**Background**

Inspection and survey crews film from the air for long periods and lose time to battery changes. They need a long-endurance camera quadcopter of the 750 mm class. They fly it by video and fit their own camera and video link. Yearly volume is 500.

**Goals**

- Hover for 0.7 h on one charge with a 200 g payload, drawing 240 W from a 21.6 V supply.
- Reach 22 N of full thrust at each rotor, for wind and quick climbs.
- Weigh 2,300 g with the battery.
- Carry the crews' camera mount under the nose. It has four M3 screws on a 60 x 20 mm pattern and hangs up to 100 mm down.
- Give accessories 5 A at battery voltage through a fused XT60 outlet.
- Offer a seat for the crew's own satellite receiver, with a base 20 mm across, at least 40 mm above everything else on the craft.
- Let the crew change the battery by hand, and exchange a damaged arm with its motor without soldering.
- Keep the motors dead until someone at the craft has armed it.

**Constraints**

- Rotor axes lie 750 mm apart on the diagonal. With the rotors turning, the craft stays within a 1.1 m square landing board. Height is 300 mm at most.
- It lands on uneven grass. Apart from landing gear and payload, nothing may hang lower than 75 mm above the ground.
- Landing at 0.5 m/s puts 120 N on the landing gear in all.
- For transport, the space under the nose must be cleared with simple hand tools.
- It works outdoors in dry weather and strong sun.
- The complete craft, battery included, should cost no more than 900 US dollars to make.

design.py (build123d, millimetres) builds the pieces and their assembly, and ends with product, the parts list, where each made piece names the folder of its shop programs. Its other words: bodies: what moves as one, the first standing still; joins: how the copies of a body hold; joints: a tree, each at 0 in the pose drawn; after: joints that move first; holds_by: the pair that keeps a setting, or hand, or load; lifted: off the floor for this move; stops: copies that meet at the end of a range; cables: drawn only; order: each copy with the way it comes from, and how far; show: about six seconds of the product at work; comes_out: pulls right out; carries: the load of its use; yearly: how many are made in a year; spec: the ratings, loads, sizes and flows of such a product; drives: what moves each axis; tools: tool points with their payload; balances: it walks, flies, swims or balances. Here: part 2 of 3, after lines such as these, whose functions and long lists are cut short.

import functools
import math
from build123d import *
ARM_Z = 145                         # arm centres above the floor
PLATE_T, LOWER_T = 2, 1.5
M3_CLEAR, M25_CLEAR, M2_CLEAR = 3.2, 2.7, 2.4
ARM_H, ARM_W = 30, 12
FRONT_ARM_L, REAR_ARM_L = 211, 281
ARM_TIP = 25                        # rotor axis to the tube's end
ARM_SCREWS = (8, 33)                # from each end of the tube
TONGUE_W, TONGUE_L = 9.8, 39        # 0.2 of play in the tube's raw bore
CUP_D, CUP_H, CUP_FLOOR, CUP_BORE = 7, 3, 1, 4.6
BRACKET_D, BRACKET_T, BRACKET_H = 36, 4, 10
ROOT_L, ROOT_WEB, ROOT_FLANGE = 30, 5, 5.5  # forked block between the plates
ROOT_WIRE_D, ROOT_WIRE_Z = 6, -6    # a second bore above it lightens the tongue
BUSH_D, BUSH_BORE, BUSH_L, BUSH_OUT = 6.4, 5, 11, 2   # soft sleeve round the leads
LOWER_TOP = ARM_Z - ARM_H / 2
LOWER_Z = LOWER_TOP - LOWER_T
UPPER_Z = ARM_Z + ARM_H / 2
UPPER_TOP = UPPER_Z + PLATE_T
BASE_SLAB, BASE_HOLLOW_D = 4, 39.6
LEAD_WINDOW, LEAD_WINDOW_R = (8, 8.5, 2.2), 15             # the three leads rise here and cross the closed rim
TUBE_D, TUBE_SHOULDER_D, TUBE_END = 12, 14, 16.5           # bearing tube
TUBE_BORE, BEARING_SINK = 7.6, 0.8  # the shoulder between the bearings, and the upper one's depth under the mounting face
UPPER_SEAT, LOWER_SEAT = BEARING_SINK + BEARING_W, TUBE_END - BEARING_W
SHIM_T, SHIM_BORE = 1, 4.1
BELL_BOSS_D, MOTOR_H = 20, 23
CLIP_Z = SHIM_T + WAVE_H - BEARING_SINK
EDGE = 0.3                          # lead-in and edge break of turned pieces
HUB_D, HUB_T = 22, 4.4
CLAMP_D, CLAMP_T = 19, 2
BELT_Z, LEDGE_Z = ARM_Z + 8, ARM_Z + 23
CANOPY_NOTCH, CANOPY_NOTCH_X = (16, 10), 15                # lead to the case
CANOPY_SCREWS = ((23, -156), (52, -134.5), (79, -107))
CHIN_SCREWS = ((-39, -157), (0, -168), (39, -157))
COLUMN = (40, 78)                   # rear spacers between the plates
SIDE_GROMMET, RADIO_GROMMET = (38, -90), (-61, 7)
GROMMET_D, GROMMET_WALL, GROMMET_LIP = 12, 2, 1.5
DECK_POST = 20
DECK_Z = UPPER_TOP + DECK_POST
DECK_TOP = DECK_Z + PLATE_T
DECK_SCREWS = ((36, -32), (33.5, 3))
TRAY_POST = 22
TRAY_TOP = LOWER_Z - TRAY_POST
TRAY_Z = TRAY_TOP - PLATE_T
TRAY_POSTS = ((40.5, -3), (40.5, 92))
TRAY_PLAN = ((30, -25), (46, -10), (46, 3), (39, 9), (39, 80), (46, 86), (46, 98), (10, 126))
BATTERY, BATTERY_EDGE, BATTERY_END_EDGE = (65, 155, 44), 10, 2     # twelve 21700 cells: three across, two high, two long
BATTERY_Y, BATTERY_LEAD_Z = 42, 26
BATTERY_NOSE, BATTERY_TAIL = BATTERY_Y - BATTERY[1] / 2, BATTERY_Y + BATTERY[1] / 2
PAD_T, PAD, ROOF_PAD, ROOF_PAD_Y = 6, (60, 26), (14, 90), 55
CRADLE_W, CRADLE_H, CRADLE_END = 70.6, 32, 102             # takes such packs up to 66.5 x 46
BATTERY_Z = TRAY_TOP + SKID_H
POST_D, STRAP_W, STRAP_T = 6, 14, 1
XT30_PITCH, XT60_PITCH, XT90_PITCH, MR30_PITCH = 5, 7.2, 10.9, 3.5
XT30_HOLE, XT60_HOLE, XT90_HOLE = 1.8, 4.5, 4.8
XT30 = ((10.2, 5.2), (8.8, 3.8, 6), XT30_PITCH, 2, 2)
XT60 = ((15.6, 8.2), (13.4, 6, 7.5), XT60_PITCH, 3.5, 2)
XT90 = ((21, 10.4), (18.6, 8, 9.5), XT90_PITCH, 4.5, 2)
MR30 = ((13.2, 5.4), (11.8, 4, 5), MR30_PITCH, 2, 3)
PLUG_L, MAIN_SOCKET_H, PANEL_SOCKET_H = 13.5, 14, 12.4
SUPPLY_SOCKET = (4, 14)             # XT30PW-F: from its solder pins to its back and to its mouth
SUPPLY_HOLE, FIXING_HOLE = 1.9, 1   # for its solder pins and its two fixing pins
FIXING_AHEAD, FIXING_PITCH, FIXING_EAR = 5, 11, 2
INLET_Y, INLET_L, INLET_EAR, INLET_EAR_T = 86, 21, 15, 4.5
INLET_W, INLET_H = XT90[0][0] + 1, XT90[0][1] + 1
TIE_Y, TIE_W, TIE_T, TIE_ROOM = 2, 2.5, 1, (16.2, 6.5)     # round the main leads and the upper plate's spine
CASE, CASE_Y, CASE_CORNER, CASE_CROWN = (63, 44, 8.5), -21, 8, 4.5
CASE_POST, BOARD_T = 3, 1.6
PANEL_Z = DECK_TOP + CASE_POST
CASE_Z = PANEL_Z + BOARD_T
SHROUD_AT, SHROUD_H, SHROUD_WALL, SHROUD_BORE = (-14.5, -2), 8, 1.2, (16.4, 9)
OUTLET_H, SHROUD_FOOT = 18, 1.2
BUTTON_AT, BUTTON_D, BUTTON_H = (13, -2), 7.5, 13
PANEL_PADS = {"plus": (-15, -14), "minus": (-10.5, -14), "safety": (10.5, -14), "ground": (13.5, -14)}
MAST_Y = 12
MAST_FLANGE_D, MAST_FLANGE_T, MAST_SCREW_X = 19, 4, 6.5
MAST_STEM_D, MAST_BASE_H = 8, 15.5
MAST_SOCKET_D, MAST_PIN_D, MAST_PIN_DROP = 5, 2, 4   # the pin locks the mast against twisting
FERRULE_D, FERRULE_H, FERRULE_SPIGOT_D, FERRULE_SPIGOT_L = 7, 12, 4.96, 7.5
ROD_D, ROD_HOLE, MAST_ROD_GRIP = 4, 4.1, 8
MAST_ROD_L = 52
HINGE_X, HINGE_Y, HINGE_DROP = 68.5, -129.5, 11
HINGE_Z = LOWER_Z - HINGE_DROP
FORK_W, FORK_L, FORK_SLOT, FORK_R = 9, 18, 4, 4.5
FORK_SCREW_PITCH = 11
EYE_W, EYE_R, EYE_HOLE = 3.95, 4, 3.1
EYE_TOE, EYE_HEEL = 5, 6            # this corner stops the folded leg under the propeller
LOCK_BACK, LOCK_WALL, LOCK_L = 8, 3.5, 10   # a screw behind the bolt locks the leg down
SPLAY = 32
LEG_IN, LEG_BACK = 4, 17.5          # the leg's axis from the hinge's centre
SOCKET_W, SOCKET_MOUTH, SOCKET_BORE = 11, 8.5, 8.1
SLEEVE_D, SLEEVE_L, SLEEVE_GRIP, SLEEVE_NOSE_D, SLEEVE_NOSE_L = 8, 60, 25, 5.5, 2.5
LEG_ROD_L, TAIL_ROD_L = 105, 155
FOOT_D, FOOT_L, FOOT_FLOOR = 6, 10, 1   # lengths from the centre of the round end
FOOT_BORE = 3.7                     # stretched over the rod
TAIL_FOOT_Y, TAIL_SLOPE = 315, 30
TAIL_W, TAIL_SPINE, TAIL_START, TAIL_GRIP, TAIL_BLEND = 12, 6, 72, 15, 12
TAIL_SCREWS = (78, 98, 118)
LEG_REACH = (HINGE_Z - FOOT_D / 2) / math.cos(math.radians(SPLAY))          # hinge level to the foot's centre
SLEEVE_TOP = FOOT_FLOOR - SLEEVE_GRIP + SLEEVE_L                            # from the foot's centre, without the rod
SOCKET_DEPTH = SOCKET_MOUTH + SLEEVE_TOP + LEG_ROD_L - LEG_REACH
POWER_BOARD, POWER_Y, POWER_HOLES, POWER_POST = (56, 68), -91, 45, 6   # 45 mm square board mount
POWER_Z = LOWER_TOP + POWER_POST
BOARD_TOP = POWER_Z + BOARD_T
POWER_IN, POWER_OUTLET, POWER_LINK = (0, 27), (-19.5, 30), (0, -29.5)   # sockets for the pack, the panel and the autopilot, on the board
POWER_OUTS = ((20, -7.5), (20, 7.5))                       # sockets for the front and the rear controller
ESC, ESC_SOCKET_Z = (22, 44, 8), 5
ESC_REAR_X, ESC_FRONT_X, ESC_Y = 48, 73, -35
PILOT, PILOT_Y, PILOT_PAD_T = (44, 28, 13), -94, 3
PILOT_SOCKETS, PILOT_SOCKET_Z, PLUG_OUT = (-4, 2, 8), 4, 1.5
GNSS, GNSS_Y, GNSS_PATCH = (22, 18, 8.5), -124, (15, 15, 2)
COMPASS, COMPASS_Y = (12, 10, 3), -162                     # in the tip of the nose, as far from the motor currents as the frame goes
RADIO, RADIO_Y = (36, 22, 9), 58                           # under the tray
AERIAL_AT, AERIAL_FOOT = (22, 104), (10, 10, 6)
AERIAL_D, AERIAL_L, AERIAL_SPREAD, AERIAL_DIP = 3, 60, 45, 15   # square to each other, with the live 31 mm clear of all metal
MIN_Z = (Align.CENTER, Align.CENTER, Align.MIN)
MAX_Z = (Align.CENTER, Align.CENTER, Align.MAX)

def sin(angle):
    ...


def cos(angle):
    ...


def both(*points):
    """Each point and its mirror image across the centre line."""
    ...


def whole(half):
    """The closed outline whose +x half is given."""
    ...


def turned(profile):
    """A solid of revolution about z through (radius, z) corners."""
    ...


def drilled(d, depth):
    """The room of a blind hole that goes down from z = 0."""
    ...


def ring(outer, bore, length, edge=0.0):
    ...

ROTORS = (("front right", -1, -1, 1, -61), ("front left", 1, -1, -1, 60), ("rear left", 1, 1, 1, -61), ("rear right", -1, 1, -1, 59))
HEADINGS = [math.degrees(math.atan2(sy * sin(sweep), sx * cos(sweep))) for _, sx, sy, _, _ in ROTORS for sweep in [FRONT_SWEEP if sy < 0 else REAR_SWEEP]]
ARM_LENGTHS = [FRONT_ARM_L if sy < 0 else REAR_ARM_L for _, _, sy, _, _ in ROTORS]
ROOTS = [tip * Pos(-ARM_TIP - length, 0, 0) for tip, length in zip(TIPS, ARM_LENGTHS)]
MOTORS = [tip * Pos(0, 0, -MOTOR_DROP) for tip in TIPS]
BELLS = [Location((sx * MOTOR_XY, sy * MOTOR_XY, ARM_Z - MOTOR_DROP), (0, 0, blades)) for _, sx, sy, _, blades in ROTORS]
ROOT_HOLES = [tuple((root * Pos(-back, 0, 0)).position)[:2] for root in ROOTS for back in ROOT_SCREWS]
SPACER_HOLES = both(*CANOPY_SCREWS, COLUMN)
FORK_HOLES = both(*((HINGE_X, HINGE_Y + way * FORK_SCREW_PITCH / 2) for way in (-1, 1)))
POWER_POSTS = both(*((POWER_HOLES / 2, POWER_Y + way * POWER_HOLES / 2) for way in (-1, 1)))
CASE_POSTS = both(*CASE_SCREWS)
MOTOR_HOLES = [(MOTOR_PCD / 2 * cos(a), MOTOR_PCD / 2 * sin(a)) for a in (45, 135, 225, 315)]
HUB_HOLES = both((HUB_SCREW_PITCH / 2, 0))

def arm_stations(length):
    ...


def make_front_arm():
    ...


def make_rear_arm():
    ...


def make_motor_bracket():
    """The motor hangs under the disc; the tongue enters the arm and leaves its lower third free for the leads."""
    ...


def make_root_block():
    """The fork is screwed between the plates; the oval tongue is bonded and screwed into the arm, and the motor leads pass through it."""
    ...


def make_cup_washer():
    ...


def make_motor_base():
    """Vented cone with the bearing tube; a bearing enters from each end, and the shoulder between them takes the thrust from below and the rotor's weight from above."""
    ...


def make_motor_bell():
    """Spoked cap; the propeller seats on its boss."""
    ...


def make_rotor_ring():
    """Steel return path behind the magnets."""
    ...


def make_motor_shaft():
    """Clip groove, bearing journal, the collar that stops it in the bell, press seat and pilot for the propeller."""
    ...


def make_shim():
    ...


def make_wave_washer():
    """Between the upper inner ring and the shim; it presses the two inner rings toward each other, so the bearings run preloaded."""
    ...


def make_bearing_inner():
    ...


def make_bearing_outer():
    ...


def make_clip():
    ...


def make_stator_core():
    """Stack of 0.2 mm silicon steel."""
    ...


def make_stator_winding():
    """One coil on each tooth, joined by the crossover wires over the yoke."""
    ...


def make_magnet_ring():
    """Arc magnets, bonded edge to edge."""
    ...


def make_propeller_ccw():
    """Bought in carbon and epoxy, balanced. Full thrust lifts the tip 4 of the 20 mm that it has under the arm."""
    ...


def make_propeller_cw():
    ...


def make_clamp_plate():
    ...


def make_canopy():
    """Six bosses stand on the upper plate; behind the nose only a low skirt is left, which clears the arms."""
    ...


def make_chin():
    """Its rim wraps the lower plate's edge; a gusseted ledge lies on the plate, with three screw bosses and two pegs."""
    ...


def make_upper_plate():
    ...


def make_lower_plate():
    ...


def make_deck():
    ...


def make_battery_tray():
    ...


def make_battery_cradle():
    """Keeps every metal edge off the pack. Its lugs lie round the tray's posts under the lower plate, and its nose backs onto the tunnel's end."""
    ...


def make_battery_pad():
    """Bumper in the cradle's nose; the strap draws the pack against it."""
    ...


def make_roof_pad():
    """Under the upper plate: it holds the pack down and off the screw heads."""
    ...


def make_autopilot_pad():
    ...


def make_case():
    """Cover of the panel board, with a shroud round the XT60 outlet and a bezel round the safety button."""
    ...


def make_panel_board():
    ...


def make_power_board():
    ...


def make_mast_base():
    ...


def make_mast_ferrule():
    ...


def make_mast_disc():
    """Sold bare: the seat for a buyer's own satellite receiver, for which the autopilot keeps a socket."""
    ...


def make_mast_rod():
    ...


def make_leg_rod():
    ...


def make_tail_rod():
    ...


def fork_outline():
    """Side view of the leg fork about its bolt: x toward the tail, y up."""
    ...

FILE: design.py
def make_leg_fork():
    with BuildPart() as part:
        extrude(Plane.YZ * fork_outline(), amount=FORK_W / 2, both=True)
        with Locations((0, 0, FORK_R)):
            Box(FORK_SLOT, 2 * FORK_L, FORK_L, align=MAX_Z, mode=Mode.SUBTRACT)
        with Locations((0, 0, 0), (0, LOCK_BACK, 0)):
            Cylinder(M3_CLEAR / 2, FORK_W, rotation=(0, 90, 0), mode=Mode.SUBTRACT)
        with Locations((0, -FORK_SCREW_PITCH / 2, FORK_R), (0, FORK_SCREW_PITCH / 2, FORK_R)):
            Cylinder(3 / 2, HINGE_DROP, align=MIN_Z, mode=Mode.SUBTRACT)        # M3
    return part.part


def on_leg(along, across=0.0):
    """Front view of a point near the left leg's axis, from the hinge's centre."""
    return (-LEG_IN + along * sin(SPLAY) + across * cos(SPLAY), -along * cos(SPLAY) + across * sin(SPLAY))


def socket_corners():
    half = SOCKET_W / 2
    top = [on_leg((across * sin(SPLAY) - HINGE_DROP) / cos(SPLAY), across) for across in (half, -half)]
    return [on_leg(SOCKET_MOUTH, -half), on_leg(SOCKET_MOUTH, half), (EYE_W / 2 + 0.6, EYE_R), *top]


def make_left_knuckle():
    """The eye turns in the fork and takes the lock screw; the socket stands behind it, so the craft's weight presses its top against the lower plate."""
    front = LEG_BACK - SOCKET_W / 2
    mouth = on_leg(SOCKET_MOUTH)
    with BuildPart() as part:
        with BuildSketch(Plane.XZ.offset(-front)):
            Polygon(*socket_corners(), align=None)
        extrude(amount=-SOCKET_W)
        with BuildSketch(Plane.YZ):
            with BuildLine():
                Polyline((-EYE_R, 0), (-EYE_TOE, -EYE_HEEL), (front, -EYE_HEEL), (front, EYE_R), (0, EYE_R))
                CenterArc((0, 0), EYE_R, 90, 90)
            make_face()
            Circle(EYE_HOLE / 2, mode=Mode.SUBTRACT)
            with Locations((LOCK_BACK, 0)):
                Circle(3 / 2, mode=Mode.SUBTRACT)       # M3
        extrude(amount=EYE_W / 2, both=True)
        with Locations(Plane(origin=(mouth[0], LEG_BACK, mouth[1]), z_dir=(sin(SPLAY), 0, -cos(SPLAY)))):
            add(drilled(SOCKET_BORE, SOCKET_DEPTH), mode=Mode.SUBTRACT)
    return part.part


def make_right_knuckle():
    with BuildPart() as part:
        add(make_left_knuckle())
        mirror(about=Plane.YZ, mode=Mode.REPLACE)
    return part.part


def on_tail(along, across=0.0):
    """Side view of a point near the tail leg's axis, along from the foot's centre; heights from the tray's underside."""
    return (TAIL_FOOT_Y - along * cos(TAIL_SLOPE) + across * sin(TAIL_SLOPE), FOOT_D / 2 - TRAY_Z + along * sin(TAIL_SLOPE) + across * cos(TAIL_SLOPE))


TAIL_MOUTH = SLEEVE_TOP + TAIL_ROD_L - TAIL_GRIP


def tail_outline():
    half = TAIL_W / 2
    upper, lower = on_tail(TAIL_MOUTH, half), on_tail(TAIL_MOUTH, -half)
    slope = math.tan(math.radians(TAIL_SLOPE))
    knee = (lower[0] + (lower[1] + TAIL_SPINE) / slope, -TAIL_SPINE)
    with BuildSketch() as sketch:
        Polygon((TAIL_START, 0), (TAIL_START, -TAIL_SPINE), knee, lower, upper, (upper[0] + upper[1] / slope, 0), align=None)
        fillet([v for v in sketch.vertices() if TAIL_START + 1 < v.X < lower[0] - 1], TAIL_BLEND)
    return sketch.sketch


def make_tail_bracket():
    with BuildPart() as part:
        extrude(Plane.YZ * tail_outline(), amount=TAIL_W / 2, both=True)
        with Locations(*[(0, y, 0) for y in TAIL_SCREWS]):
            Cylinder(3 / 2, TAIL_SPINE, align=MAX_Z, mode=Mode.SUBTRACT)        # M3
        with Locations(Plane(origin=(0, *on_tail(TAIL_MOUTH)), z_dir=(0, cos(TAIL_SLOPE), -sin(TAIL_SLOPE)))):
            add(drilled(SOCKET_BORE, TAIL_GRIP), mode=Mode.SUBTRACT)
    return part.part


def make_leg_sleeve():
    """The rod is bonded into its tapered lower end."""
    r = SLEEVE_D / 2
    with BuildPart() as part:
        add(turned([(0, 0), (SLEEVE_NOSE_D / 2, 0), (r, SLEEVE_NOSE_L), (r, SLEEVE_L - EDGE), (r - EDGE, SLEEVE_L), (0, SLEEVE_L)]))
        add(drilled(ROD_HOLE, SLEEVE_GRIP), rotation=(180, 0, 0), mode=Mode.SUBTRACT)
    return part.part


def make_foot():
    with BuildPart() as part:
        Cylinder(FOOT_D / 2, FOOT_L, align=MIN_Z)
        Sphere(FOOT_D / 2)
        with Locations((0, 0, FOOT_FLOOR)):
            Cylinder(FOOT_BORE / 2, FOOT_L, align=MIN_Z, mode=Mode.SUBTRACT)
    return part.part


# ================================================================ bought pieces
def hex_socket(across, top, depth):
    with BuildPart() as part:
        with BuildSketch(Plane.XY.offset(top)):
            RegularPolygon(across / 2, 6, major_radius=False)
        extrude(amount=-depth)
    return part.part


def shank(d, length):
    return [(0, -length), (0.38 * d, -length), (d / 2, 0.12 * d - length), (d / 2, 0)]


def make_button_screw(length):
    """ISO 7380 M3."""
    with BuildPart() as part:
        with BuildSketch(Plane.XZ):
            with BuildLine():
                Polyline((1.15, 1.65), (0, 1.65), *shank(3, length), (2.85, 0), (2.85, 0.25))
                ThreePointArc((2.85, 0.25), (2.1, 1.1), (1.15, 1.65))
            make_face()
        revolve(axis=Axis.Z)
        add(hex_socket(1.95, 1.65, 1.1), mode=Mode.SUBTRACT)
    return part.part


def make_cap_screw(d, length):
    """ISO 4762."""
    head = {2.5: 4.5, 3: 5.5}[d] / 2
    with BuildPart() as part:
        add(turned([*shank(d, length), (head, 0), (head, 0.9 * d), (head - 0.09 * d, d), (0, d)]))
        add(hex_socket(d - 0.5, d, 0.55 * d), mode=Mode.SUBTRACT)
    return part.part


def make_tapping_screw(d, length):
    """Pan head, cross recess."""
    head, high = 0.95 * d, 0.83 * d
    with BuildPart() as part:
        add(turned([(0, -length), (0.1 * d, -length), (d / 2, 0.8 * d - length), (d / 2, 0), (head, 0), (head, 0.58 * high), (0.65 * head, high), (0, high)]))
        with Locations((0, 0, high)):
            for turn in (0, 90):
                Box(d, 0.2 * d, 0.5 * high, rotation=(0, 0, turn), align=MAX_Z, mode=Mode.SUBTRACT)
    return part.part


def make_lock_nut():
    """ISO 10511 M3."""
    with BuildPart() as part:
        with BuildSketch():
            RegularPolygon(5.5 / 2, 6, major_radius=False)
        extrude(amount=2.4)
        add(turned([(0, 2.4), (2.6, 2.4), (2.6, 3.4), (2.2, 4), (0, 4)]))
        Hole(3 / 2)
    return part.part


def make_spring_pin():
    """ISO 8752."""
    with BuildPart() as part:
        add(ring(MAST_PIN_D, 0.6 * MAST_PIN_D, MAST_STEM_D, 0.2))
        Box(MAST_PIN_D, 0.25, MAST_STEM_D, align=(Align.MIN, Align.CENTER, Align.MIN), mode=Mode.SUBTRACT)
    return part.part


def make_grommet(panel):
    r, lip = GROMMET_D / 2, GROMMET_D / 2 + GROMMET_WALL
    with BuildPart() as part:
        add(turned([(r - GROMMET_WALL, -GROMMET_LIP), (lip, -GROMMET_LIP), (lip, 0), (r, 0), (r, panel), (lip, panel),
                    (lip, panel + GROMMET_LIP), (r - GROMMET_WALL, panel + GROMMET_LIP)]))
        rims = part.edges().filter_by(GeomType.CIRCLE).group_by(Axis.Z)
        fillet(rims[0] + rims[-1], 0.8)
    return part.part


def make_battery():
    """Steel-cased cells in shrink film, with the protection board and the balance socket at the tail end."""
    with BuildPart() as part:
        Box(*BATTERY, align=MIN_Z)
        fillet(part.edges().filter_by(Axis.Y), BATTERY_EDGE)
        ends = part.edges().group_by(Axis.Y)
        fillet(ends[0] + ends[-1], BATTERY_END_EDGE)
        with Locations((-18, BATTERY[1] / 2, BATTERY[2] - 8)):
            Box(20, 10, 6)
    return part.part


def make_strap():
    """Sewn round one rear post, it crosses the pack's tail, turns round the other post and closes on itself in the open."""
    corner = (BATTERY[0] / 2 + STRAP_T, BATTERY_TAIL + STRAP_T)
    way = [Vector(p) for p in whole((TRAY_POSTS[1], corner))]
    with BuildPart() as part:
        with BuildSketch():
            for start, end in zip(way, way[1:]):
                SlotCenterPoint((start + end) / 2, end, 2 * STRAP_T)
            with Locations(*both(TRAY_POSTS[1])):
                Circle(POST_D / 2 + STRAP_T)
                Circle(POST_D / 2, mode=Mode.SUBTRACT)
        extrude(amount=STRAP_W / 2, both=True)
    return part.part


def make_cable_tie():
    width, high = TIE_ROOM
    with BuildPart() as part:
        with BuildSketch(Plane.XZ):
            with Locations((0, high / 2)):
                RectangleRounded(width + 2 * TIE_T, high + 2 * TIE_T, TIE_T + 0.2)
                RectangleRounded(width, high, 0.2, mode=Mode.SUBTRACT)
        extrude(amount=TIE_W / 2, both=True)
        with Locations((width / 2, 0, high - 2)):
            Box(4, 4.5, 3.5, align=(Align.MIN, Align.CENTER, Align.CENTER))     # ratchet head
    return part.part


def plug_section(width, height):
    """The keyed outline of an XT plug: the minus end is bevelled."""
    with BuildSketch() as sketch:
        Rectangle(width, height)
        chamfer(sketch.vertices().group_by(Axis.X)[-1], 0.28 * height)
    return sketch.sketch


def female_plug(family, height):
    housing, nose, pitch, pin, pins = family
    with BuildPart() as part:
        extrude(plug_section(*housing), amount=height - nose[2])
        extrude(plug_section(*nose[:2]), amount=height)
        with Locations((0, 0, height)):
            with GridLocations(pitch, 0, pins, 1):
                Cylinder(pin / 2, nose[2], align=MAX_Z, mode=Mode.SUBTRACT)
    return part.part


def male_plug(family, height):
    housing, nose, pitch, pin, pins = family
    with BuildPart() as part:
        extrude(plug_section(*housing), amount=height)
        extrude(Plane.XY.offset(height) * plug_section(*nose[:2]), amount=-nose[2], mode=Mode.SUBTRACT)
        with GridLocations(pitch, 0, pins, 1):
            Cylinder(pin / 2, height - 1, align=MIN_Z)
    return part.part


def board_socket(body, pitch, hole):
    """An upright socket with its solder tails."""
    with BuildPart() as part:
        add(body)
        with GridLocations(pitch, 0, 2, 1):
            Cylinder(hole / 2 - 0.15, BOARD_T + 1.2, align=MAX_Z)
    return part.part


def make_outlet():
    return board_socket(female_plug(XT60, OUTLET_H), XT60_PITCH, XT60_HOLE)


def make_main_socket():
    return board_socket(male_plug(XT90, MAIN_SOCKET_H), XT90_PITCH, XT90_HOLE)


def make_panel_socket():
    return board_socket(female_plug(XT30, PANEL_SOCKET_H), XT30_PITCH, XT30_HOLE)


def make_supply_socket():
    """XT30 lying on the board, with a fixing pin in each ear; its mouth faces +x."""
    (back, mouth), axis, tail = SUPPLY_SOCKET, XT30[0][1] / 2, SUPPLY_HOLE - 0.3
    with BuildPart() as part:
        add(Plane.YZ.offset(back) * Pos(0, axis) * female_plug(XT30, mouth - back))
        with Locations((0, 0, axis)):
            with GridLocations(0, XT30_PITCH, 1, 2):
                Box(back, tail, tail, align=(Align.MIN, Align.CENTER, Align.MAX))
                Cylinder(tail / 2, axis + BOARD_T + 1.2, align=MAX_Z)
        with BuildSketch():
            with Locations((FIXING_AHEAD, 0)):
                SlotCenterToCenter(FIXING_PITCH, FIXING_EAR, rotation=90)
        extrude(amount=axis)
        with Locations((FIXING_AHEAD, 0)):
            with GridLocations(0, FIXING_PITCH, 1, 2):
                Cylinder(FIXING_HOLE / 2 - 0.1, BOARD_T + 1.2, align=MAX_Z)
    return part.part


def make_battery_plug():
    return female_plug(XT90, INLET_L)


def make_lead_plug():
    return male_plug(XT30, PLUG_L)


def make_motor_plug():
    return male_plug(MR30, PLUG_L)


def make_inlet():
    """Male XT90 in a screw-down housing; its mouth faces +y."""
    _, nose, pitch, pin, _ = XT90
    mouth = Plane(origin=(0, INLET_L / 2, INLET_H / 2), x_dir=(1, 0, 0), z_dir=(0, -1, 0))
    with BuildPart() as part:
        Box(INLET_W, INLET_L, INLET_H, align=MIN_Z)
        with BuildSketch():
            SlotCenterToCenter(2 * INLET_EAR, 7)
            with Locations(*both((INLET_EAR, 0))):
                Circle(3 / 2, mode=Mode.SUBTRACT)
        extrude(amount=INLET_EAR_T)
        extrude(mouth * plug_section(*nose[:2]), amount=nose[2], mode=Mode.SUBTRACT)
        with Locations(mouth):
            with Locations(*both((pitch / 2, 0, 1))):
                Cylinder(pin / 2, nose[2], align=MIN_Z)
    return part.part


def make_safety_button():
    with BuildPart() as part:
        Box(8.5, 8.5, 6.5, align=MIN_Z)
        Cylinder(BUTTON_D / 2, BUTTON_H - 1.5, align=MIN_Z)
        Cylinder(BUTTON_D / 2 - 1, BUTTON_H, align=MIN_Z)
        fillet(part.edges().group_by(Axis.Z)[-1], 1)
    return part.part


def make_speed_controller():
    """Sleeved board with a ribbed heat spreader; the supply enters at -y, the phases leave by an MR30 socket at +y."""
    with BuildPart() as part:
        Box(ESC[0], ESC[1], ESC[2], align=MIN_Z)
        fillet(part.edges().filter_by(Axis.Y), 1.5)
        with Locations((0, 4, ESC[2])):
            with GridLocations(3, 0, 6, 1):
                Box(1.5, 30, 2, align=MIN_Z)
        add(Location((0, ESC[1] / 2 - 1, ESC_SOCKET_Z), (-90, 0, 0)) * female_plug(MR30, MR30[1][2] + 1))
    return part.part


def make_autopilot():
    """Keyed sockets lie in both ends, the front and the back."""
    with BuildPart() as part:
        Box(*PILOT, align=MIN_Z)
        fillet(part.edges().filter_by(Axis.Z), 3)
        chamfer(part.edges().group_by(Axis.Z)[-1], 1)
        with Locations(*both(*((PILOT[0] / 2, y, PILOT_SOCKET_Z) for y in PILOT_SOCKETS))):
            Box(2 * PLUG_OUT, 5, 4)
        with Locations(*both((CANOPY_NOTCH_X, PILOT[1] / 2, PILOT_SOCKET_Z)), (0, -PILOT[1] / 2, PILOT_SOCKET_Z)):
            Box(8, 2 * PLUG_OUT, 4)
    return part.part


def make_satellite_receiver():
    with BuildPart() as part:
        Box(*GNSS, align=MIN_Z)
        with Locations((0, 0, GNSS[2])):
            Box(*GNSS_PATCH, align=MIN_Z)     # ceramic patch aerial
    return part.part


def make_compass():
    with BuildPart() as part:
        Box(*COMPASS, align=MIN_Z)
        fillet(part.edges().filter_by(Axis.Z), 1)
    return part.part


def make_aerial():
    """A sleeve dipole in its tube, hanging from an adhesive foot; it points to +x."""
    with BuildPart() as part:
        Box(*AERIAL_FOOT, align=MAX_Z)
        with Locations(Location((0, 0, -AERIAL_FOOT[2] / 2), (0, 90 + AERIAL_DIP, 0))):
            Cylinder(AERIAL_D / 2, AERIAL_L, align=MIN_Z)
    return part.part


def make_radio_receiver():
    with BuildPart() as part:
        Box(*RADIO, align=MIN_Z)
        fillet(part.edges().filter_by(Axis.Z), 2)
        with Locations((-RADIO[0] / 2, 0, RADIO[2] / 2)):
            Box(2 * PLUG_OUT, 8, 4)
    return part.part


# ================================================================ assembly
FLIP = Rot(180, 0, 0)
# Every arm screw has a cup washer but the rear arms' second pair, which is plain.
ARM_SCREW_PLACES = [[(root * Pos(s, side * ARM_W / 2, 0) * Rot(-side * 90, 0, 0), side, (length, s) != (REAR_ARM_L, ARM_SCREWS[1]))
                     for s in arm_stations(length) for side in (-1, 1)] for root, length in zip(ROOTS, ARM_LENGTHS)]
CUP_PLACES, PLAIN_PLACES = ([place for places in ARM_SCREW_PLACES for place, _, cup in places if cup == kind] for kind in (True, False))
BEARING_LEVELS = (-UPPER_SEAT, -TUBE_END)
FEET = [Location((side * (HINGE_X + on_leg(LEG_REACH)[0]), HINGE_Y + LEG_BACK, FOOT_D / 2), (0, -side * SPLAY, 0)) for side in (-1, 1)]
FEET.append(Location((0, TAIL_FOOT_Y, FOOT_D / 2), (90 - TAIL_SLOPE, 0, 0)))
FERRULE_Z = DECK_TOP + MAST_BASE_H
MAST_ROD_Z = FERRULE_Z + FERRULE_H - MAST_ROD_GRIP
INLET_Z = UPPER_TOP + INLET_H / 2
PLUG_END_Y = INLET_Y + INLET_L / 2 - XT90[1][2] + INLET_L
PILOT_Z = UPPER_TOP + PILOT_PAD_T
ESC_PLACES = [Location((sx * (ESC_FRONT_X if sy < 0 else ESC_REAR_X), ESC_Y, LOWER_TOP), (0, 0, 180 if sy < 0 else 0)) for _, sx, sy, _, _ in ROTORS]
SUPPLY_PLACES = [Location((x, POWER_Y + y, BOARD_TOP), (0, 0, 0 if x > 0 else 180)) for x, y in both(*POWER_OUTS)]
MAIN_PLACE = Location((POWER_IN[0], POWER_Y + POWER_IN[1], BOARD_TOP))
PANEL_PLACE = Location((POWER_OUTLET[0], POWER_Y + POWER_OUTLET[1], BOARD_TOP))
# from a socket's origin to the back of its mated plug
SUPPLY_REACH, PANEL_REACH = (mouth - XT30[1][2] + PLUG_L for mouth in (SUPPLY_SOCKET[1], PANEL_SOCKET_H))
MAIN_REACH, MOTOR_REACH = MAIN_SOCKET_H - XT90[1][2] + INLET_L, ESC[1] / 2 + PLUG_L

if __name__ == "__main__":
    front_arm, rear_arm, motor_bracket, root_block = make_front_arm(), make_rear_arm(), make_motor_bracket(), make_root_block()
    motor_base, motor_bell, rotor_ring, motor_shaft = make_motor_base(), make_motor_bell(), make_rotor_ring(), make_motor_shaft()
    stator_core, stator_winding, magnet_ring = make_stator_core(), make_stator_winding(), make_magnet_ring()
    bearing_inner, bearing_outer, shim, clip = make_bearing_inner(), make_bearing_outer(), make_shim(), make_clip()
    propeller_ccw, propeller_cw, clamp_plate, wave_washer = make_propeller_ccw(), make_propeller_cw(), make_clamp_plate(), make_wave_washer()
    upper_plate, lower_plate, deck, battery_tray = make_upper_plate(), make_lower_plate(), make_deck(), make_battery_tray()
    canopy, chin, case, panel_board, power_board = make_canopy(), make_chin(), make_case(), make_panel_board(), make_power_board()
    mast_base, mast_ferrule, mast_rod, mast_disc = make_mast_base(), make_mast_ferrule(), make_mast_rod(), make_mast_disc()
    leg_fork, left_knuckle, right_knuckle, tail_bracket = make_leg_fork(), make_left_knuckle(), make_right_knuckle(), make_tail_bracket()
    leg_sleeve, leg_rod, tail_rod, foot = make_leg_sleeve(), make_leg_rod(), make_tail_rod(), make_foot()
    battery, battery_plug, inlet, strap, battery_pad = make_battery(), make_battery_plug(), make_inlet(), make_strap(), make_battery_pad()
    speed_controller, autopilot, autopilot_pad = make_speed_controller(), make_autopilot(), make_autopilot_pad()
    satellite_receiver, radio_receiver, outlet, safety_button = make_satellite_receiver(), make_radio_receiver(), make_outlet(), make_safety_button()
    battery_cradle, roof_pad, compass, aerial = make_battery_cradle(), make_roof_pad(), make_compass(), make_aerial()
    main_socket, panel_socket, supply_socket = make_main_socket(), make_panel_socket(), make_supply_socket()
    main_plug, lead_plug, motor_plug = make_battery_plug(), make_lead_plug(), make_motor_plug()
    radio_grommet, side_grommet, cup_washer, lock_nut = make_grommet(LOWER_T), make_grommet(PLATE_T), make_cup_washer(), make_lock_nut()
    plate_spacer, tray_post, deck_post = (ring(POST_D, 3, length, 0.2) for length in (ARM_H, TRAY_POST, DECK_POST))
    lead_bush, cable_tie = ring(BUSH_D, BUSH_BORE, BUSH_L), make_cable_tie()
    board_sleeve, case_sleeve, mast_pin = ring(POST_D, M3_CLEAR, POWER_POST), ring(4.5, M2_CLEAR, CASE_POST), make_spring_pin()
    button_6, button_8, button_12, button_16 = (make_button_screw(length) for length in (6, 8, 12, 16))
    arm_screw, root_screw, hinge_bolt, lock_screw = make_cap_screw(2.5, 6), make_cap_screw(2.5, 5), make_cap_screw(3, 14), make_cap_screw(3, LOCK_L)
    chin_screw, case_screw = make_tapping_screw(2.9, 9.5), make_tapping_screw(2.2, 13)

    assembly = Compound(children=[
        Location((0, 0, LOWER_Z)) * lower_plate,  # Lower plate-1
        Location((0, 0, UPPER_Z)) * upper_plate,  # Upper plate-1
        *[Location((x, y, LOWER_TOP)) * plate_spacer for x, y in SPACER_HOLES],  # Plate spacer
        *[Location((x, y, LOWER_Z)) * FLIP * button_6 for x, y in [*ROOT_HOLES, *SPACER_HOLES]],  # Lower screw
        *[Location((x, y, UPPER_TOP)) * button_6 for x, y in [*ROOT_HOLES, *both(COLUMN)]],  # Upper screw
        *[root * root_block for root in ROOTS],  # Root block
        *[root * Pos(-ROOT_WEB - BUSH_OUT, 0, ROOT_WIRE_Z) * Rot(0, 90, 0) * lead_bush for root in ROOTS],  # Lead bush
        *[root * front_arm for root in ROOTS[:2]],  # Front arm
        *[root * rear_arm for root in ROOTS[2:]],  # Rear arm
        *[place * cup_washer for place in CUP_PLACES],  # Cup washer
        *[place * Pos(0, 0, CUP_FLOOR) * arm_screw for place in CUP_PLACES],  # Arm screw
        *[place * root_screw for place in PLAIN_PLACES],  # Root screw
        *[motor * motor_bracket for motor in MOTORS],  # Motor bracket
        *[motor * Pos(x, y, BRACKET_T) * button_8 for motor in MOTORS for x, y in MOTOR_HOLES],  # Motor screw
        *[motor * motor_base for motor in MOTORS],  # Motor base
        *[motor * stator_core for motor in MOTORS],  # Stator core
        *[motor * stator_winding for motor in MOTORS],  # Stator winding
        *[motor * Pos(0, 0, z) * bearing_outer for motor in MOTORS for z in BEARING_LEVELS],  # Bearing outer ring
        *[bell * Pos(0, 0, z) * bearing_inner for bell in BELLS for z in BEARING_LEVELS],  # Bearing inner ring
        *[bell * motor_bell for bell in BELLS],  # Motor bell
        *[bell * rotor_ring for bell in BELLS],  # Rotor ring
        *[bell * magnet_ring for bell in BELLS],  # Magnet ring
        *[bell * motor_shaft for bell in BELLS],  # Motor shaft
        *[bell * Pos(0, 0, CLIP_Z - SHIM_T) * shim for bell in BELLS],  # Shim
        *[bell * Pos(0, 0, -BEARING_SINK) * wave_washer for bell in BELLS],  # Wave washer
        *[bell * Pos(0, 0, CLIP_Z) * clip for bell in BELLS],  # Shaft clip
        *[bell * Pos(0, 0, -MOTOR_H - HUB_T / 2) * propeller_ccw for bell in BELLS[0::2]],  # Propeller CCW
        *[bell * Pos(0, 0, -MOTOR_H - HUB_T / 2) * propeller_cw for bell in BELLS[1::2]],  # Propeller CW
        *[bell * Pos(0, 0, -MOTOR_H - HUB_T - CLAMP_T) * clamp_plate for bell in BELLS],  # Clamp plate
        *[bell * Pos(x, y, -MOTOR_H - HUB_T - CLAMP_T) * FLIP * button_12 for bell in BELLS for x, y in HUB_HOLES],  # Propeller screw
        Location((0, 0, 0)) * canopy,  # Canopy-1
        *[Location((x, y, LEDGE_Z)) * button_16 for x, y in both(*CANOPY_SCREWS)],  # Canopy screw
        Location((0, 0, 0)) * chin,  # Chin-1
        *[Location((x, y, LOWER_Z)) * FLIP * chin_screw for x, y in CHIN_SCREWS],  # Chin screw
        *[Location((x, HINGE_Y, HINGE_Z)) * leg_fork for x in (-HINGE_X, HINGE_X)],  # Leg fork
        *[Location((x, y, LOWER_TOP)) * button_6 for x, y in FORK_HOLES],  # Fork screw
        Location((-HINGE_X, HINGE_Y, HINGE_Z)) * right_knuckle,  # Right knuckle-1
        Location((HINGE_X, HINGE_Y, HINGE_Z)) * left_knuckle,  # Left knuckle-1
        *[Location((side * (HINGE_X + FORK_W / 2), HINGE_Y, HINGE_Z), (0, side * 90, 0)) * hinge_bolt for side in (-1, 1)],  # Hinge bolt
        *[Location((side * (HINGE_X - FORK_W / 2), HINGE_Y, HINGE_Z), (0, -side * 90, 0)) * lock_nut for side in (-1, 1)],  # Hinge nut
        *[Location((side * (HINGE_X + FORK_W / 2), HINGE_Y + LOCK_BACK, HINGE_Z), (0, side * 90, 0)) * lock_screw for side in (-1, 1)],  # Lock screw
        *[place * foot for place in FEET],  # Foot
        *[place * Pos(0, 0, FOOT_FLOOR) * leg_rod for place in FEET[:2]],  # Leg rod
        FEET[2] * Pos(0, 0, FOOT_FLOOR) * tail_rod,  # Tail rod-1
        *[place * Pos(0, 0, SLEEVE_TOP + length - SLEEVE_L) * leg_sleeve for place, length in zip(FEET, (LEG_ROD_L, LEG_ROD_L, TAIL_ROD_L))],  # Leg sleeve
        Location((0, 0, TRAY_Z)) * tail_bracket,  # Tail bracket-1
        *[Location((0, y, TRAY_TOP)) * button_8 for y in TAIL_SCREWS],  # Tail screw
        Location((0, 0, TRAY_Z)) * battery_tray,  # Battery tray-1
        *[Location((x, y, TRAY_TOP)) * tray_post for x, y in both(*TRAY_POSTS)],  # Tray post
        *[Location((x, y, z)) * turn * button_8 for z, turn in ((LOWER_TOP, Rot()), (TRAY_Z, FLIP)) for x, y in both(*TRAY_POSTS)],  # Tray screw
        Location((0, 0, TRAY_TOP)) * battery_cradle,  # Battery cradle-1
        Location((0, BATTERY_NOSE, TRAY_TOP + CRADLE_H - PAD[1] / 2 - 1), (90, 0, 0)) * battery_pad,  # Battery pad-1
        Location((0, ROOF_PAD_Y, UPPER_Z - PAD_T)) * roof_pad,  # Roof pad-1
        Location((0, BATTERY_Y, BATTERY_Z)) * battery,  # Battery-1
        Location((0, 0, TRAY_TOP + TRAY_POST / 2)) * strap,  # Battery strap-1
        Location((0, INLET_Y, UPPER_TOP)) * inlet,  # Battery inlet-1
        *[Location((x, y, UPPER_Z)) * FLIP * button_6 for x, y in both((INLET_EAR, INLET_Y))],  # Inlet screw
        Location((0, PLUG_END_Y, INLET_Z), (90, 0, 0)) * battery_plug,  # Battery plug-1
        Location((0, TIE_Y, UPPER_Z)) * cable_tie,  # Cable tie-1
        Location((0, POWER_Y, POWER_Z)) * power_board,  # Power board-1
        MAIN_PLACE * main_socket,  # Main socket-1
        MAIN_PLACE * Pos(0, 0, MAIN_REACH) * FLIP * main_plug,  # Main plug-1
        *[place * supply_socket for place in SUPPLY_PLACES],  # Supply socket
        *[place * Plane.YZ.location * Pos(0, XT30[0][1] / 2, SUPPLY_REACH) * FLIP * lead_plug for place in SUPPLY_PLACES],  # Supply plug
        PANEL_PLACE * panel_socket,  # Panel socket-1
        PANEL_PLACE * Pos(0, 0, PANEL_REACH) * FLIP * lead_plug,  # Panel plug-1
        *[Location((x, y, LOWER_TOP)) * board_sleeve for x, y in POWER_POSTS],  # Board sleeve
        *[Location((x, y, LOWER_Z)) * FLIP * button_16 for x, y in POWER_POSTS],  # Board screw
        *[Location((x, y, BOARD_TOP)) * lock_nut for x, y in POWER_POSTS],  # Board nut
        *[place * speed_controller for place in ESC_PLACES],  # Speed controller
        *[place * Location((0, MOTOR_REACH, ESC_SOCKET_Z), (90, 0, 0)) * motor_plug for place in ESC_PLACES],  # Motor plug
        Location((0, RADIO_Y, TRAY_Z)) * FLIP * radio_receiver,  # Radio receiver-1
        *[Location((x, y, TRAY_Z), (0, 0, 90 - math.copysign(AERIAL_SPREAD, x))) * aerial for x, y in both(AERIAL_AT)],  # Aerial
        Location((0, PILOT_Y, UPPER_TOP)) * autopilot_pad,  # Autopilot pad-1
        Location((0, PILOT_Y, PILOT_Z)) * autopilot,  # Autopilot-1
        Location((0, GNSS_Y, UPPER_TOP)) * satellite_receiver,  # Satellite receiver-1
        Location((0, COMPASS_Y, UPPER_TOP)) * compass,  # Compass-1
        Location((*RADIO_GROMMET, LOWER_Z)) * radio_grommet,  # Radio grommet-1
        *[Location((x, y, UPPER_Z)) * side_grommet for x, y in both(SIDE_GROMMET)],  # Side grommet

        *[Location((x, y, UPPER_TOP)) * deck_post for x, y in both(*DECK_SCREWS)],  # Deck post
        *[Location((x, y, z)) * turn * button_8 for z, turn in ((UPPER_Z, FLIP), (DECK_TOP, Rot())) for x, y in both(*DECK_SCREWS)],  # Deck screw
        Location((0, 0, DECK_Z)) * deck,  # Deck-1
        *[Location((x, CASE_Y + y, DECK_TOP)) * case_sleeve for x, y in CASE_POSTS],  # Case sleeve
        *[Location((x, CASE_Y + y, DECK_Z)) * FLIP * case_screw for x, y in CASE_POSTS],  # Case screw
        Location((0, CASE_Y, PANEL_Z)) * panel_board,  # Panel board-1
        Location((SHROUD_AT[0], CASE_Y + SHROUD_AT[1], CASE_Z)) * outlet,  # Outlet-1
        Location((BUTTON_AT[0], CASE_Y + BUTTON_AT[1], CASE_Z)) * safety_button,  # Safety button-1
        Location((0, CASE_Y, CASE_Z)) * case,  # Case-1
        Location((0, MAST_Y, DECK_TOP)) * mast_base,  # Mast base-1
        *[Location((x, y, DECK_Z)) * FLIP * arm_screw for x, y in both((MAST_SCREW_X, MAST_Y))],  # Mast screw
        Location((0, MAST_Y, FERRULE_Z)) * mast_ferrule,  # Mast ferrule-1
        Location((0, MAST_Y + MAST_STEM_D / 2, FERRULE_Z - MAST_PIN_DROP), (90, 0, 0)) * mast_pin,  # Mast pin-1
        Location((0, MAST_Y, MAST_ROD_Z)) * mast_rod,  # Mast rod-1
        Location((0, MAST_Y, MAST_ROD_Z + MAST_ROD_L - MAST_ROD_GRIP)) * mast_disc,  # Mast disc-1
    ])


# ================================================================ wiring
def cable(d, colour, *corners):
    """A lead on the frame along straight runs, bent round each corner at 3.6 diameters."""
    points, radius = [Vector(c) for c in corners], 3.6 * d
    ways = [(b - a).normalized() for a, b in zip(points, points[1:])]
    through = [(points[0], ways[0])]
    for corner, into, out in zip(points[1:], ways, ways[1:]):
        back = max(radius * math.tan(math.radians(into.get_angle(out)) / 2), 1)
        through += [(corner - into * back, into), (corner + out * back, out)]
    through.append((points[-1], ways[-1]))
    spaced = [(p, way) for k, (p, way) in enumerate(through) if k in (0, len(through) - 1) or min((p - through[k - 1][0]).length, (p - points[-1]).length) > 0.8]
    return {"d": d, "finish": f"{colour} silicone", "through": [["frame", [round(v, 2) for v in p], [round(v, 3) for v in way]] for p, way in spaced]}


MAIN_WIRE, SUPPLY_WIRE, PHASE_WIRE, SIGNAL_WIRE = 4.2, 2.8, 2, 1.4      # 12, 16 and 18 AWG, and thin multi-core lead
ESC_Z = LOWER_TOP + ESC[2] / 2
ESC_FORE, ESC_AFT = ESC_Y - ESC[1] / 2, ESC_Y + ESC[1] / 2
LOFT_Z = UPPER_Z - 4.5                                                  # supply pairs cross the bay under the upper plate
CROSS_Z = ARM_Z + 3                                                     # signal leads cross it lower down
SOCKET_Z = PILOT_Z + PILOT_SOCKET_Z


def at(frame, x, y, z):
    return (frame * Pos(x, y, z)).position


def phase_leads(index):
    """Three leads from the winding, up through the base's window and over its rim, along the arm and through the root block to the plug."""
    motor, root, esc = MOTORS[index], ROOTS[index], ESC_PLACES[index]
    leads, over_rim = [], -PHASE_WIRE / 2 - 0.3
    for k in (-1, 0, 1):
        flat, across, rise = 2.2 * k, 1.1 * k, ROOT_WIRE_Z + (1.2 if k == 0 else -0.7)
        leads.append(cable(PHASE_WIRE, "black",
                           at(motor, 2.5 - LEAD_WINDOW_R, flat, -BASE_SLAB), at(motor, -LEAD_WINDOW_R - 1.5, flat, over_rim), at(motor, -ARM_TIP, flat, over_rim),
                           at(motor, -ARM_TIP - TONGUE_L - 10, flat, -4), at(root, TONGUE_L + 10, across, rise), at(root, -19, across, rise),
                           *(at(esc, -k * MR30_PITCH, MOTOR_REACH + out, ESC_SOCKET_Z + up) for out, up in ((10, 3), (3, 0), (0, 0)))))
    return leads


def controller_leads(side):
    """Supply pair and throttle lead of the two controllers on one side; the wires of a pair lie side by side."""
    leads, ((front_x, front_y), (rear_x, rear_y)) = [], POWER_OUTS
    level, bend = BOARD_TOP + XT30[0][1] / 2, rear_x + SUPPLY_REACH + 12
    for way in (-1, 1):
        colour, pin, off = "black" if way == side else "red", way * XT30_PITCH / 2, -way * SUPPLY_WIRE / 2
        x, y = ESC_FRONT_X + off, POWER_Y + front_y + pin
        leads.append((SUPPLY_WIRE, colour, (x, ESC_AFT, ESC_Z), (x, ESC_AFT + 12, ESC_Z), (x, ESC_AFT + 12, LOFT_Z), (x, ESC_FORE, LOFT_Z),
                      (bend + off + 6, y + 18, LOFT_Z - 2), (bend + off, y, level), (front_x + SUPPLY_REACH, y, level)))
        x, y = bend + off, POWER_Y + rear_y + pin
        leads.append((SUPPLY_WIRE, colour, (x, ESC_FORE, ESC_Z + 1), (x, ESC_FORE - 6, ESC_Z + 1), (x, y, level), (rear_x + SUPPLY_REACH, y, level)))
    gx, gy = SIDE_GROMMET
    ends = [(PILOT[0] / 2 + PLUG_OUT, PILOT_Y + y, SOCKET_Z) for y in PILOT_SOCKETS]

    def up(dx, dy, end):
        return (gx + dx, gy + dy, CROSS_Z), (gx + dx, gy + dy, SOCKET_Z), end
    x = ESC_FRONT_X - 6
    leads.append((SIGNAL_WIRE, "white", (x, ESC_AFT, ESC_Z), (x, ESC_AFT + 8, ESC_Z), (x, ESC_AFT + 8, CROSS_Z), (x, ESC_FORE, CROSS_Z), *up(1.5, 1.5, ends[2])))
    x = ESC_REAR_X - 6
    leads.append((SIGNAL_WIRE, "white", (x, ESC_FORE, ESC_Z), (x, ESC_FORE - 8, ESC_Z), (x, ESC_FORE - 12, CROSS_Z), *up(-1.5, 0.5, ends[1])))
    if side > 0:
        link = (POWER_LINK[0], POWER_Y + POWER_LINK[1])
        leads.append((SIGNAL_WIRE, "red", (*link, BOARD_TOP), (*link, CROSS_Z), (gx - 8, link[1], CROSS_Z), *up(0, -2, ends[0])))
    else:
        under, (rx, ry) = TRAY_Z - RADIO[2] / 2, (-RADIO_GROMMET[0], RADIO_GROMMET[1])
        leads.append((SIGNAL_WIRE, "white", (RADIO[0] / 2 + PLUG_OUT, RADIO_Y, under), (TRAY_PLAN[1][0], RADIO_Y, under), (rx, ry, TRAY_TOP + 8),
                      (rx, ry, CROSS_Z - 3), (rx, ESC_FORE - 10, CROSS_Z - 3), *up(0, -2, ends[0])))
    return [cable(d, colour, *[(side * x, y, z) for x, y, z in corners]) for d, colour, *corners in leads]


def trunk_leads():
    """Battery to inlet to power board, the outlet's pair, the two aerials, and the autopilot's leads to button, satellite receiver and compass."""
    leads, down_y, crest, pack_z = [], POWER_Y + POWER_IN[1], DECK_Z - 3, BATTERY_Z + BATTERY_LEAD_Z
    for colour, side, pad in zip(("red", "black"), (-1, 1), ("plus", "minus")):
        x, pin, lying = side * MAIN_WIRE / 2, side * XT90_PITCH / 2, UPPER_TOP + MAIN_WIRE / 2 + 0.1
        leads.append(cable(MAIN_WIRE, colour, (pin, BATTERY_TAIL, pack_z), (pin, BATTERY_TAIL + 17, pack_z), (pin, BATTERY_TAIL + 17, INLET_Z), (pin, PLUG_END_Y, INLET_Z)))
        leads.append(cable(MAIN_WIRE, colour, (pin, INLET_Y - INLET_L / 2, INLET_Z), (pin, INLET_Y - INLET_L, INLET_Z), (x, INLET_Y / 2, lying), (x, TIE_Y - 10, lying),
                           (x, -38, crest), (pin, down_y, crest), (pin, down_y, BOARD_TOP + MAIN_REACH)))
        plug, (ox, oy) = at(PANEL_PLACE, side * XT30_PITCH / 2, 0, PANEL_REACH), PANEL_PADS[pad]
        leads.append(cable(PHASE_WIRE, colour, plug, (plug.X, plug.Y, DECK_Z - 5), (ox, CASE_Y + oy, DECK_Z - 5), (ox, CASE_Y + oy, PANEL_Z)))
        under, (ax, ay) = TRAY_Z - AERIAL_FOOT[2] / 2, AERIAL_AT
        back = AERIAL_FOOT[0] / 2 * sin(AERIAL_SPREAD)
        leads.append(cable(SIGNAL_WIRE, "black", (side * (ax - 10), RADIO_Y + RADIO[1] / 2, under), (side * (ax - 10), ay - 10, under), (side * (ax - back), ay - back, under)))
    ox, oy = PANEL_PADS["safety"]
    back = PILOT_Y + PILOT[1] / 2 + PLUG_OUT
    leads.append(cable(SIGNAL_WIRE, "white", (CANOPY_NOTCH_X, back, SOCKET_Z), (CANOPY_NOTCH_X, back + 25, SOCKET_Z), (ox + 1.5, CASE_Y + oy, SOCKET_Z), (ox + 1.5, CASE_Y + oy, PANEL_Z)))
    leads.append(cable(SIGNAL_WIRE, "black", (0, PILOT_Y - PILOT[1] / 2 - PLUG_OUT, SOCKET_Z), (0, GNSS_Y + GNSS[1] / 2, SOCKET_Z)))
    low = UPPER_TOP + COMPASS[2] / 2
    leads.append(cable(SIGNAL_WIRE, "black", (0, GNSS_Y - GNSS[1] / 2, low), (0, COMPASS_Y + COMPASS[1] / 2, low)))
    return leads


# ================================================================ product
def copies(name, *numbers):
    return [f"{name}-{n}" for n in numbers]


def run(name, first, last):
    return copies(name, *range(first, last + 1))


def put(names, way=None, travel=30, **more):
    step = {"put": [names] if isinstance(names, str) else names, **more}
    return {**step, "from": [round(v, 4) for v in way], "travel": travel} if way else step


def made(folder, material, finish, **more):
    return {"folder": folder, "material": material, "finish": finish, **more}


def bought(name, material, finish, grams, **more):
    return {"bought": name, "material": material, "finish": finish, "grams": grams, **more}


def screw(size):
    return {"bought": size, "finish": "blackened steel"}


def tapped(d, *spans):
    return [{"male": False, "d": d, "pitch": {2.5: 0.45, 3: 0.5}[d], "from": list(a), "to": list(b)} for a, b in spans]


UP, DOWN = (0, 0, 1), (0, 0, -1)
PROPELLERS = ["Propeller CCW-1", "Propeller CW-1", "Propeller CCW-2", "Propeller CW-2"]
ARMS = ["Front arm-1", "Front arm-2", "Rear arm-1", "Rear arm-2"]
LEGS = (("right leg", "Right knuckle-1", -1), ("left leg", "Left knuckle-1", 1))
LEG_WAYS = [(side * sin(SPLAY), 0, -cos(SPLAY)) for side in (-1, 1)] + [(0, cos(TAIL_SLOPE), -sin(TAIL_SLOPE))]
UNLOCK = 360 * 2 * (LOCK_L + 1)     # degrees of turning that take the lock screw clear of the fork
LEG_RODS = ["Leg rod-1", "Leg rod-2", "Tail rod-1"]


def rotor_copies(n):
    return [*(f"{name}-{n}" for name in ("Motor bell", "Rotor ring", "Magnet ring", "Motor shaft", "Shim", "Wave washer", "Shaft clip", "Clamp plate")), PROPELLERS[n - 1],
            *(c for name in ("Bearing inner ring", "Propeller screw") for c in copies(name, 2 * n - 1, 2 * n))]


def motor_joins(n):
    return [[f"Stator core-{n}", f"Motor base-{n}", "glue"], [f"Magnet ring-{n}", f"Rotor ring-{n}", "glue"],
            # The ring carries the motor's torque: it is pressed on with retaining compound, which also bonds it to the shoulder.
            [f"Rotor ring-{n}", f"Motor bell-{n}", "press"], [f"Rotor ring-{n}", f"Motor bell-{n}", "glue"], [f"Motor shaft-{n}", f"Motor bell-{n}", "press"],
            [f"Shaft clip-{n}", f"Motor shaft-{n}", "snap"], [f"Speed controller-{n}", "Lower plate-1", "glue"], [f"Lead bush-{n}", f"Root block-{n}", "press"],
            [f"Root block-{n}", ARMS[n - 1], "glue"], [f"Supply socket-{n}", "Power board-1", "solder"],
            *([f"Bearing outer ring-{k}", f"Motor base-{n}", "press"] for k in (2 * n - 1, 2 * n))]


def arm_steps(n):
    """One motor, then the arm that carries it."""
    heading, blades = HEADINGS[n - 1], ROTORS[n - 1][4]
    out, left = Vector(cos(heading), sin(heading), 0), Vector(-sin(heading), cos(heading), 0)
    upper, lower = ([f"Bearing outer ring-{k}", f"Bearing inner ring-{k}"] for k in (2 * n - 1, 2 * n))
    screws = []
    for name, cupped in (("Cup washer", True), ("Arm screw", True), ("Root screw", False)):
        kind = [(arm_number, side) for arm_number, places in enumerate(ARM_SCREW_PLACES, 1) for _, side, cup in places if cup == cupped]
        screws += [put(copies(name, *(k for k, place in enumerate(kind, 1) if place == (n, side))), tuple(left * side)) for side in (-1, 1) if (n, side) in kind]
    return [
        # The rotor is balanced with putty in its bell before it is fitted.
        {"group": f"rotor {n}", "steps": [put(f"Motor bell-{n}"), put(f"Motor shaft-{n}", UP), put(f"Rotor ring-{n}", UP), put(f"Magnet ring-{n}", UP)]},
        {"group": f"motor {n}", "steps": [put(f"Motor base-{n}"), put(upper, UP), put(lower, DOWN),
                                          put([f"Stator core-{n}", f"Stator winding-{n}"], DOWN), put(f"@rotor {n}", DOWN, 40),
                                          put(f"Wave washer-{n}", UP), put(f"Shim-{n}", UP), put(f"Shaft clip-{n}", (-cos(blades), -sin(blades), 0)),
                                          put(f"Motor bracket-{n}", UP), put(run("Motor screw", 4 * n - 3, 4 * n), UP)]},
        {"group": f"arm {n}", "steps": [put(ARMS[n - 1]), put(f"@motor {n}", tuple(out), 60), put(f"Root block-{n}", tuple(-out), 60),
                                        put(f"Lead bush-{n}", tuple(-out), 40), *screws]},
        put(f"@arm {n}", UP, 60),
        put(copies("Lower screw", 2 * n - 1, 2 * n), DOWN),
    ]


def leg_steps(n, socket):
    way = LEG_WAYS[n - 1]
    return [put(socket), put(f"Leg sleeve-{n}", way), put(LEG_RODS[n - 1], way, 40), put(f"Foot-{n}", way)]


BLACK, BRIGHT, CARBON, RED = "black anodised", "plain aluminium", "#26282a plastic", "#f0281a plastic"
ALLOY, HARD_ALLOY, LAMINATE, SPRING_ROD = "aluminium 6061-T6", "aluminium 7075-T6", "phenolic laminate", "stainless spring steel 301"
STATOR = "wound stator 3608 for a brushless outrunner motor, 18 slots, 330 KV, 25.2 V, 17 A"
PROPELLER = "carbon propeller 17 x 8 inch, three-hole hub, balanced"
YELLOW, PACK_VOLTS = "#f0d020 plastic", 21.6
FULL_THRUST, LANDING = 22, 120      # N: one rotor at 17 A; all feet, at take-off mass and 0.5 m/s

product = {
    "name": "750 mm long-endurance FPV quadcopter",
    "yearly": 500,
    "pieces": {
        "Lower plate": made("lower_plate", HARD_ALLOY, BLACK),
        "Upper plate": made("upper_plate", LAMINATE, CARBON),
        "Deck": made("deck", LAMINATE, CARBON),
        "Battery tray": made("battery_tray", HARD_ALLOY, BLACK),
        "Root block": made("root_block", ALLOY, BLACK),
        "Front arm": made("front_arm", "aluminium 6063-T6", BLACK),
        "Rear arm": made("rear_arm", "aluminium 6063-T6", BLACK),
        "Motor bracket": made("motor_bracket", ALLOY, BLACK),
        "Motor base": made("motor_base", ALLOY, BRIGHT),
        "Motor bell": made("motor_bell", ALLOY, BRIGHT),
        "Rotor ring": made("rotor_ring", "steel C45", "black paint"),
        "Motor shaft": made("motor_shaft", "stainless steel 420", "stainless steel"),
        "Shim": made("shim", "brass C360", "brass"),
        "Clamp plate": made("clamp_plate", ALLOY, BLACK),
        "Canopy": made("canopy", "ASA", RED),
        "Chin": made("chin", "ASA", RED),
        "Case": made("case", "ASA", "black plastic"),
        "Leg fork": made("leg_fork", HARD_ALLOY, BRIGHT),
        "Left knuckle": made("left_knuckle", HARD_ALLOY, BLACK),
        "Right knuckle": made("right_knuckle", HARD_ALLOY, BLACK),
        "Tail bracket": made("tail_bracket", ALLOY, BLACK),
        "Leg sleeve": made("leg_sleeve", ALLOY, BLACK),
        "Leg rod": made("leg_rod", SPRING_ROD, "black paint"),
        "Tail rod": made("tail_rod", SPRING_ROD, "black paint"),
        "Foot": made("foot", "rubber EPDM", "black rubber"),
        "Mast base": made("mast_base", ALLOY, BLACK),
        "Mast ferrule": made("mast_ferrule", ALLOY, BRIGHT),
        "Mast rod": made("mast_rod", HARD_ALLOY, BLACK),
        "Mast disc": made("mast_disc", ALLOY, BLACK),
        "Battery cradle": made("battery_cradle", "ASA", "black plastic"),
        "Roof pad": made("roof_pad", "foam", "black foam"),
        "Battery pad": made("battery_pad", "foam", "black foam"),
        "Autopilot pad": made("autopilot_pad", "foam", "black foam"),
        "Power board": made("power_board", "FR4", "black plastic"),
        "Panel board": made("panel_board", "FR4", "black plastic"),
        "Propeller CCW": bought(f"{PROPELLER}, anticlockwise", "carbon fibre and epoxy", "#2e302a plastic", 26),
        "Propeller CW": bought(f"{PROPELLER}, clockwise", "carbon fibre and epoxy", "#2e302a plastic", 26),
        "Stator core": bought(STATOR, "silicon steel", "steel", 29),
        "Stator winding": bought(STATOR, "copper", "copper", 14),
        "Magnet ring": bought("magnet ring for a brushless outrunner motor 3608, 24 poles, N42SH", "neodymium", "nickel", 11),
        "Bearing outer ring": {"bought": "BEARING 684"},
        "Bearing inner ring": {"bought": "BEARING 684"},
        "Shaft clip": {"bought": "DIN6799 3.2"},
        "Wave washer": bought("wave spring washer 4.1 x 5.6 x 0.15, two waves, free height 0.5, 3.6 N at 0.3", "spring steel", "steel", 0.013, flexible=True),
        "Speed controller": bought("brushless speed controller 40 A, 2S to 6S, 25.2 V, with MR30 socket", "FR4 and aluminium", "#30343c plastic", 25),
        "Autopilot": bought("autopilot module with gyroscopes, accelerometers and barometer, 5 V 1.5 W", "ABS", "#c8c8c8 plastic", 22),
        "Satellite receiver": bought("GNSS receiver module with I2C socket, 5 V 0.3 W", "ceramic and FR4", "#b89a6a plastic", 10),
        "Compass": bought("three-axis compass module, I2C, 5 V 0.01 W", "FR4", "black plastic", 1),
        "Radio receiver": bought("2.4 GHz diversity radio receiver, 8 channels, two aerial sockets, 5 V 0.5 W", "ABS", "#404448 plastic", 11),
        "Aerial": bought("2.4 GHz sleeve dipole aerial in a tube 3 x 60, with adhesive foot and coaxial lead", "PA6", "black plastic", 1.5),
        # Twelve cells of 70 g, and 110 g of straps, board, leads and film.
        "Battery": bought("lithium-ion battery pack 6S2P 21.6 V 10000 mAh, 21700 cells of 45 A, 155 x 65 x 44, with 100 A protection board, thermistor and balance socket",
                          "lithium-ion", "#3a4250 plastic", 950),
        "Battery plug": bought("XT90-S anti-spark plug, female, 90 A", "PA6", YELLOW, 8),
        "Battery inlet": bought("XT90 socket, male, screw-down, 90 A", "PA6", YELLOW, 9,
                                threads=tapped(3, *(((x, 0, 0), (x, 0, INLET_EAR_T)) for x in (-INLET_EAR, INLET_EAR)))),
        "Main plug": bought("XT90 plug, female, 90 A", "PA6", YELLOW, 7.5),
        "Main socket": bought("XT90 socket, male, upright board mount, 90 A", "PA6", YELLOW, 7),
        "Supply socket": bought("XT30PW socket, female, lying board mount, 30 A", "PA6", YELLOW, 1.4),
        "Panel socket": bought("XT30UPB socket, female, upright board mount, 30 A", "PA6", YELLOW, 1),
        **{name: bought("XT30U plug, male, 30 A", "PA6", YELLOW, 0.9) for name in ("Supply plug", "Panel plug")},
        "Motor plug": bought("MR30 plug, male, three poles, 30 A", "PA6", YELLOW, 1.4),
        "Outlet": bought("XT60 socket, female, upright board mount, 60 A", "PA6", YELLOW, 4),
        "Safety button": bought("push button switch 8.5 x 8.5, board mount, 30 V 0.1 A", "steel and PA6", "chrome", 1.5),
        "Battery strap": bought("hook-and-loop battery strap 14 x 300", "fabric", "black fabric", 4),
        "Cable tie": bought("cable tie 2.5 x 100", "PA6", "black plastic", 0.2),
        "Radio grommet": bought("open cable grommet, groove 12 x 1.5, bore 8", "rubber", "black rubber", 0.6),
        "Side grommet": bought("open cable grommet, groove 12 x 2, bore 8", "rubber", "black rubber", 0.6),
        "Cup washer": bought("anodised aluminium cup washer for M2.5 cap screws", "aluminium", "#f0701e anodised", 0.15),
        **{name: bought(f"aluminium round spacer M3 x {length}, threaded, outside 6", "aluminium", BLACK, round(0.06 * length, 1), threads=tapped(3, ((0, 0, 0), (0, 0, length))))
           for name, length in (("Plate spacer", ARM_H), ("Tray post", TRAY_POST), ("Deck post", DECK_POST))},
        "Lead bush": bought("rubber cable sleeve 6.4 x 5 x 11", "rubber", "black rubber", 0.1),
        "Board sleeve": bought("round spacer M3 x 6, bore 3.2, outside 6, nylon", "PA6", "white plastic", 0.1),
        "Case sleeve": bought("aluminium round spacer 2.4 x 3, plain, outside 4.5", "aluminium", BRIGHT, 0.1),
        **{name: screw("ISO7380 M3x8") for name in ("Motor screw", "Tail screw", "Tray screw", "Deck screw")},
        **{name: screw("ISO7380 M3x16") for name in ("Canopy screw", "Board screw")},
        **{name: screw("ISO4762 M2.5x6") for name in ("Arm screw", "Mast screw")},
        **{name: screw("ISO7380 M3x6") for name in ("Lower screw", "Upper screw", "Fork screw", "Inlet screw")},
        "Propeller screw": screw("ISO7380 M3x12"),
        "Root screw": screw("ISO4762 M2.5x5"),
        "Chin screw": screw("TAPPING 2.9x9.5"),
        "Case screw": screw("TAPPING 2.2x13"),
        "Hinge bolt": {"bought": "ISO4762 M3x14", "finish": "stainless steel"},
        "Lock screw": {"bought": f"ISO4762 M3x{LOCK_L}", "finish": "stainless steel"},
        "Hinge nut": {"bought": "ISO10511 M3", "finish": "stainless steel"},
        "Board nut": {"bought": "ISO10511 M3"},
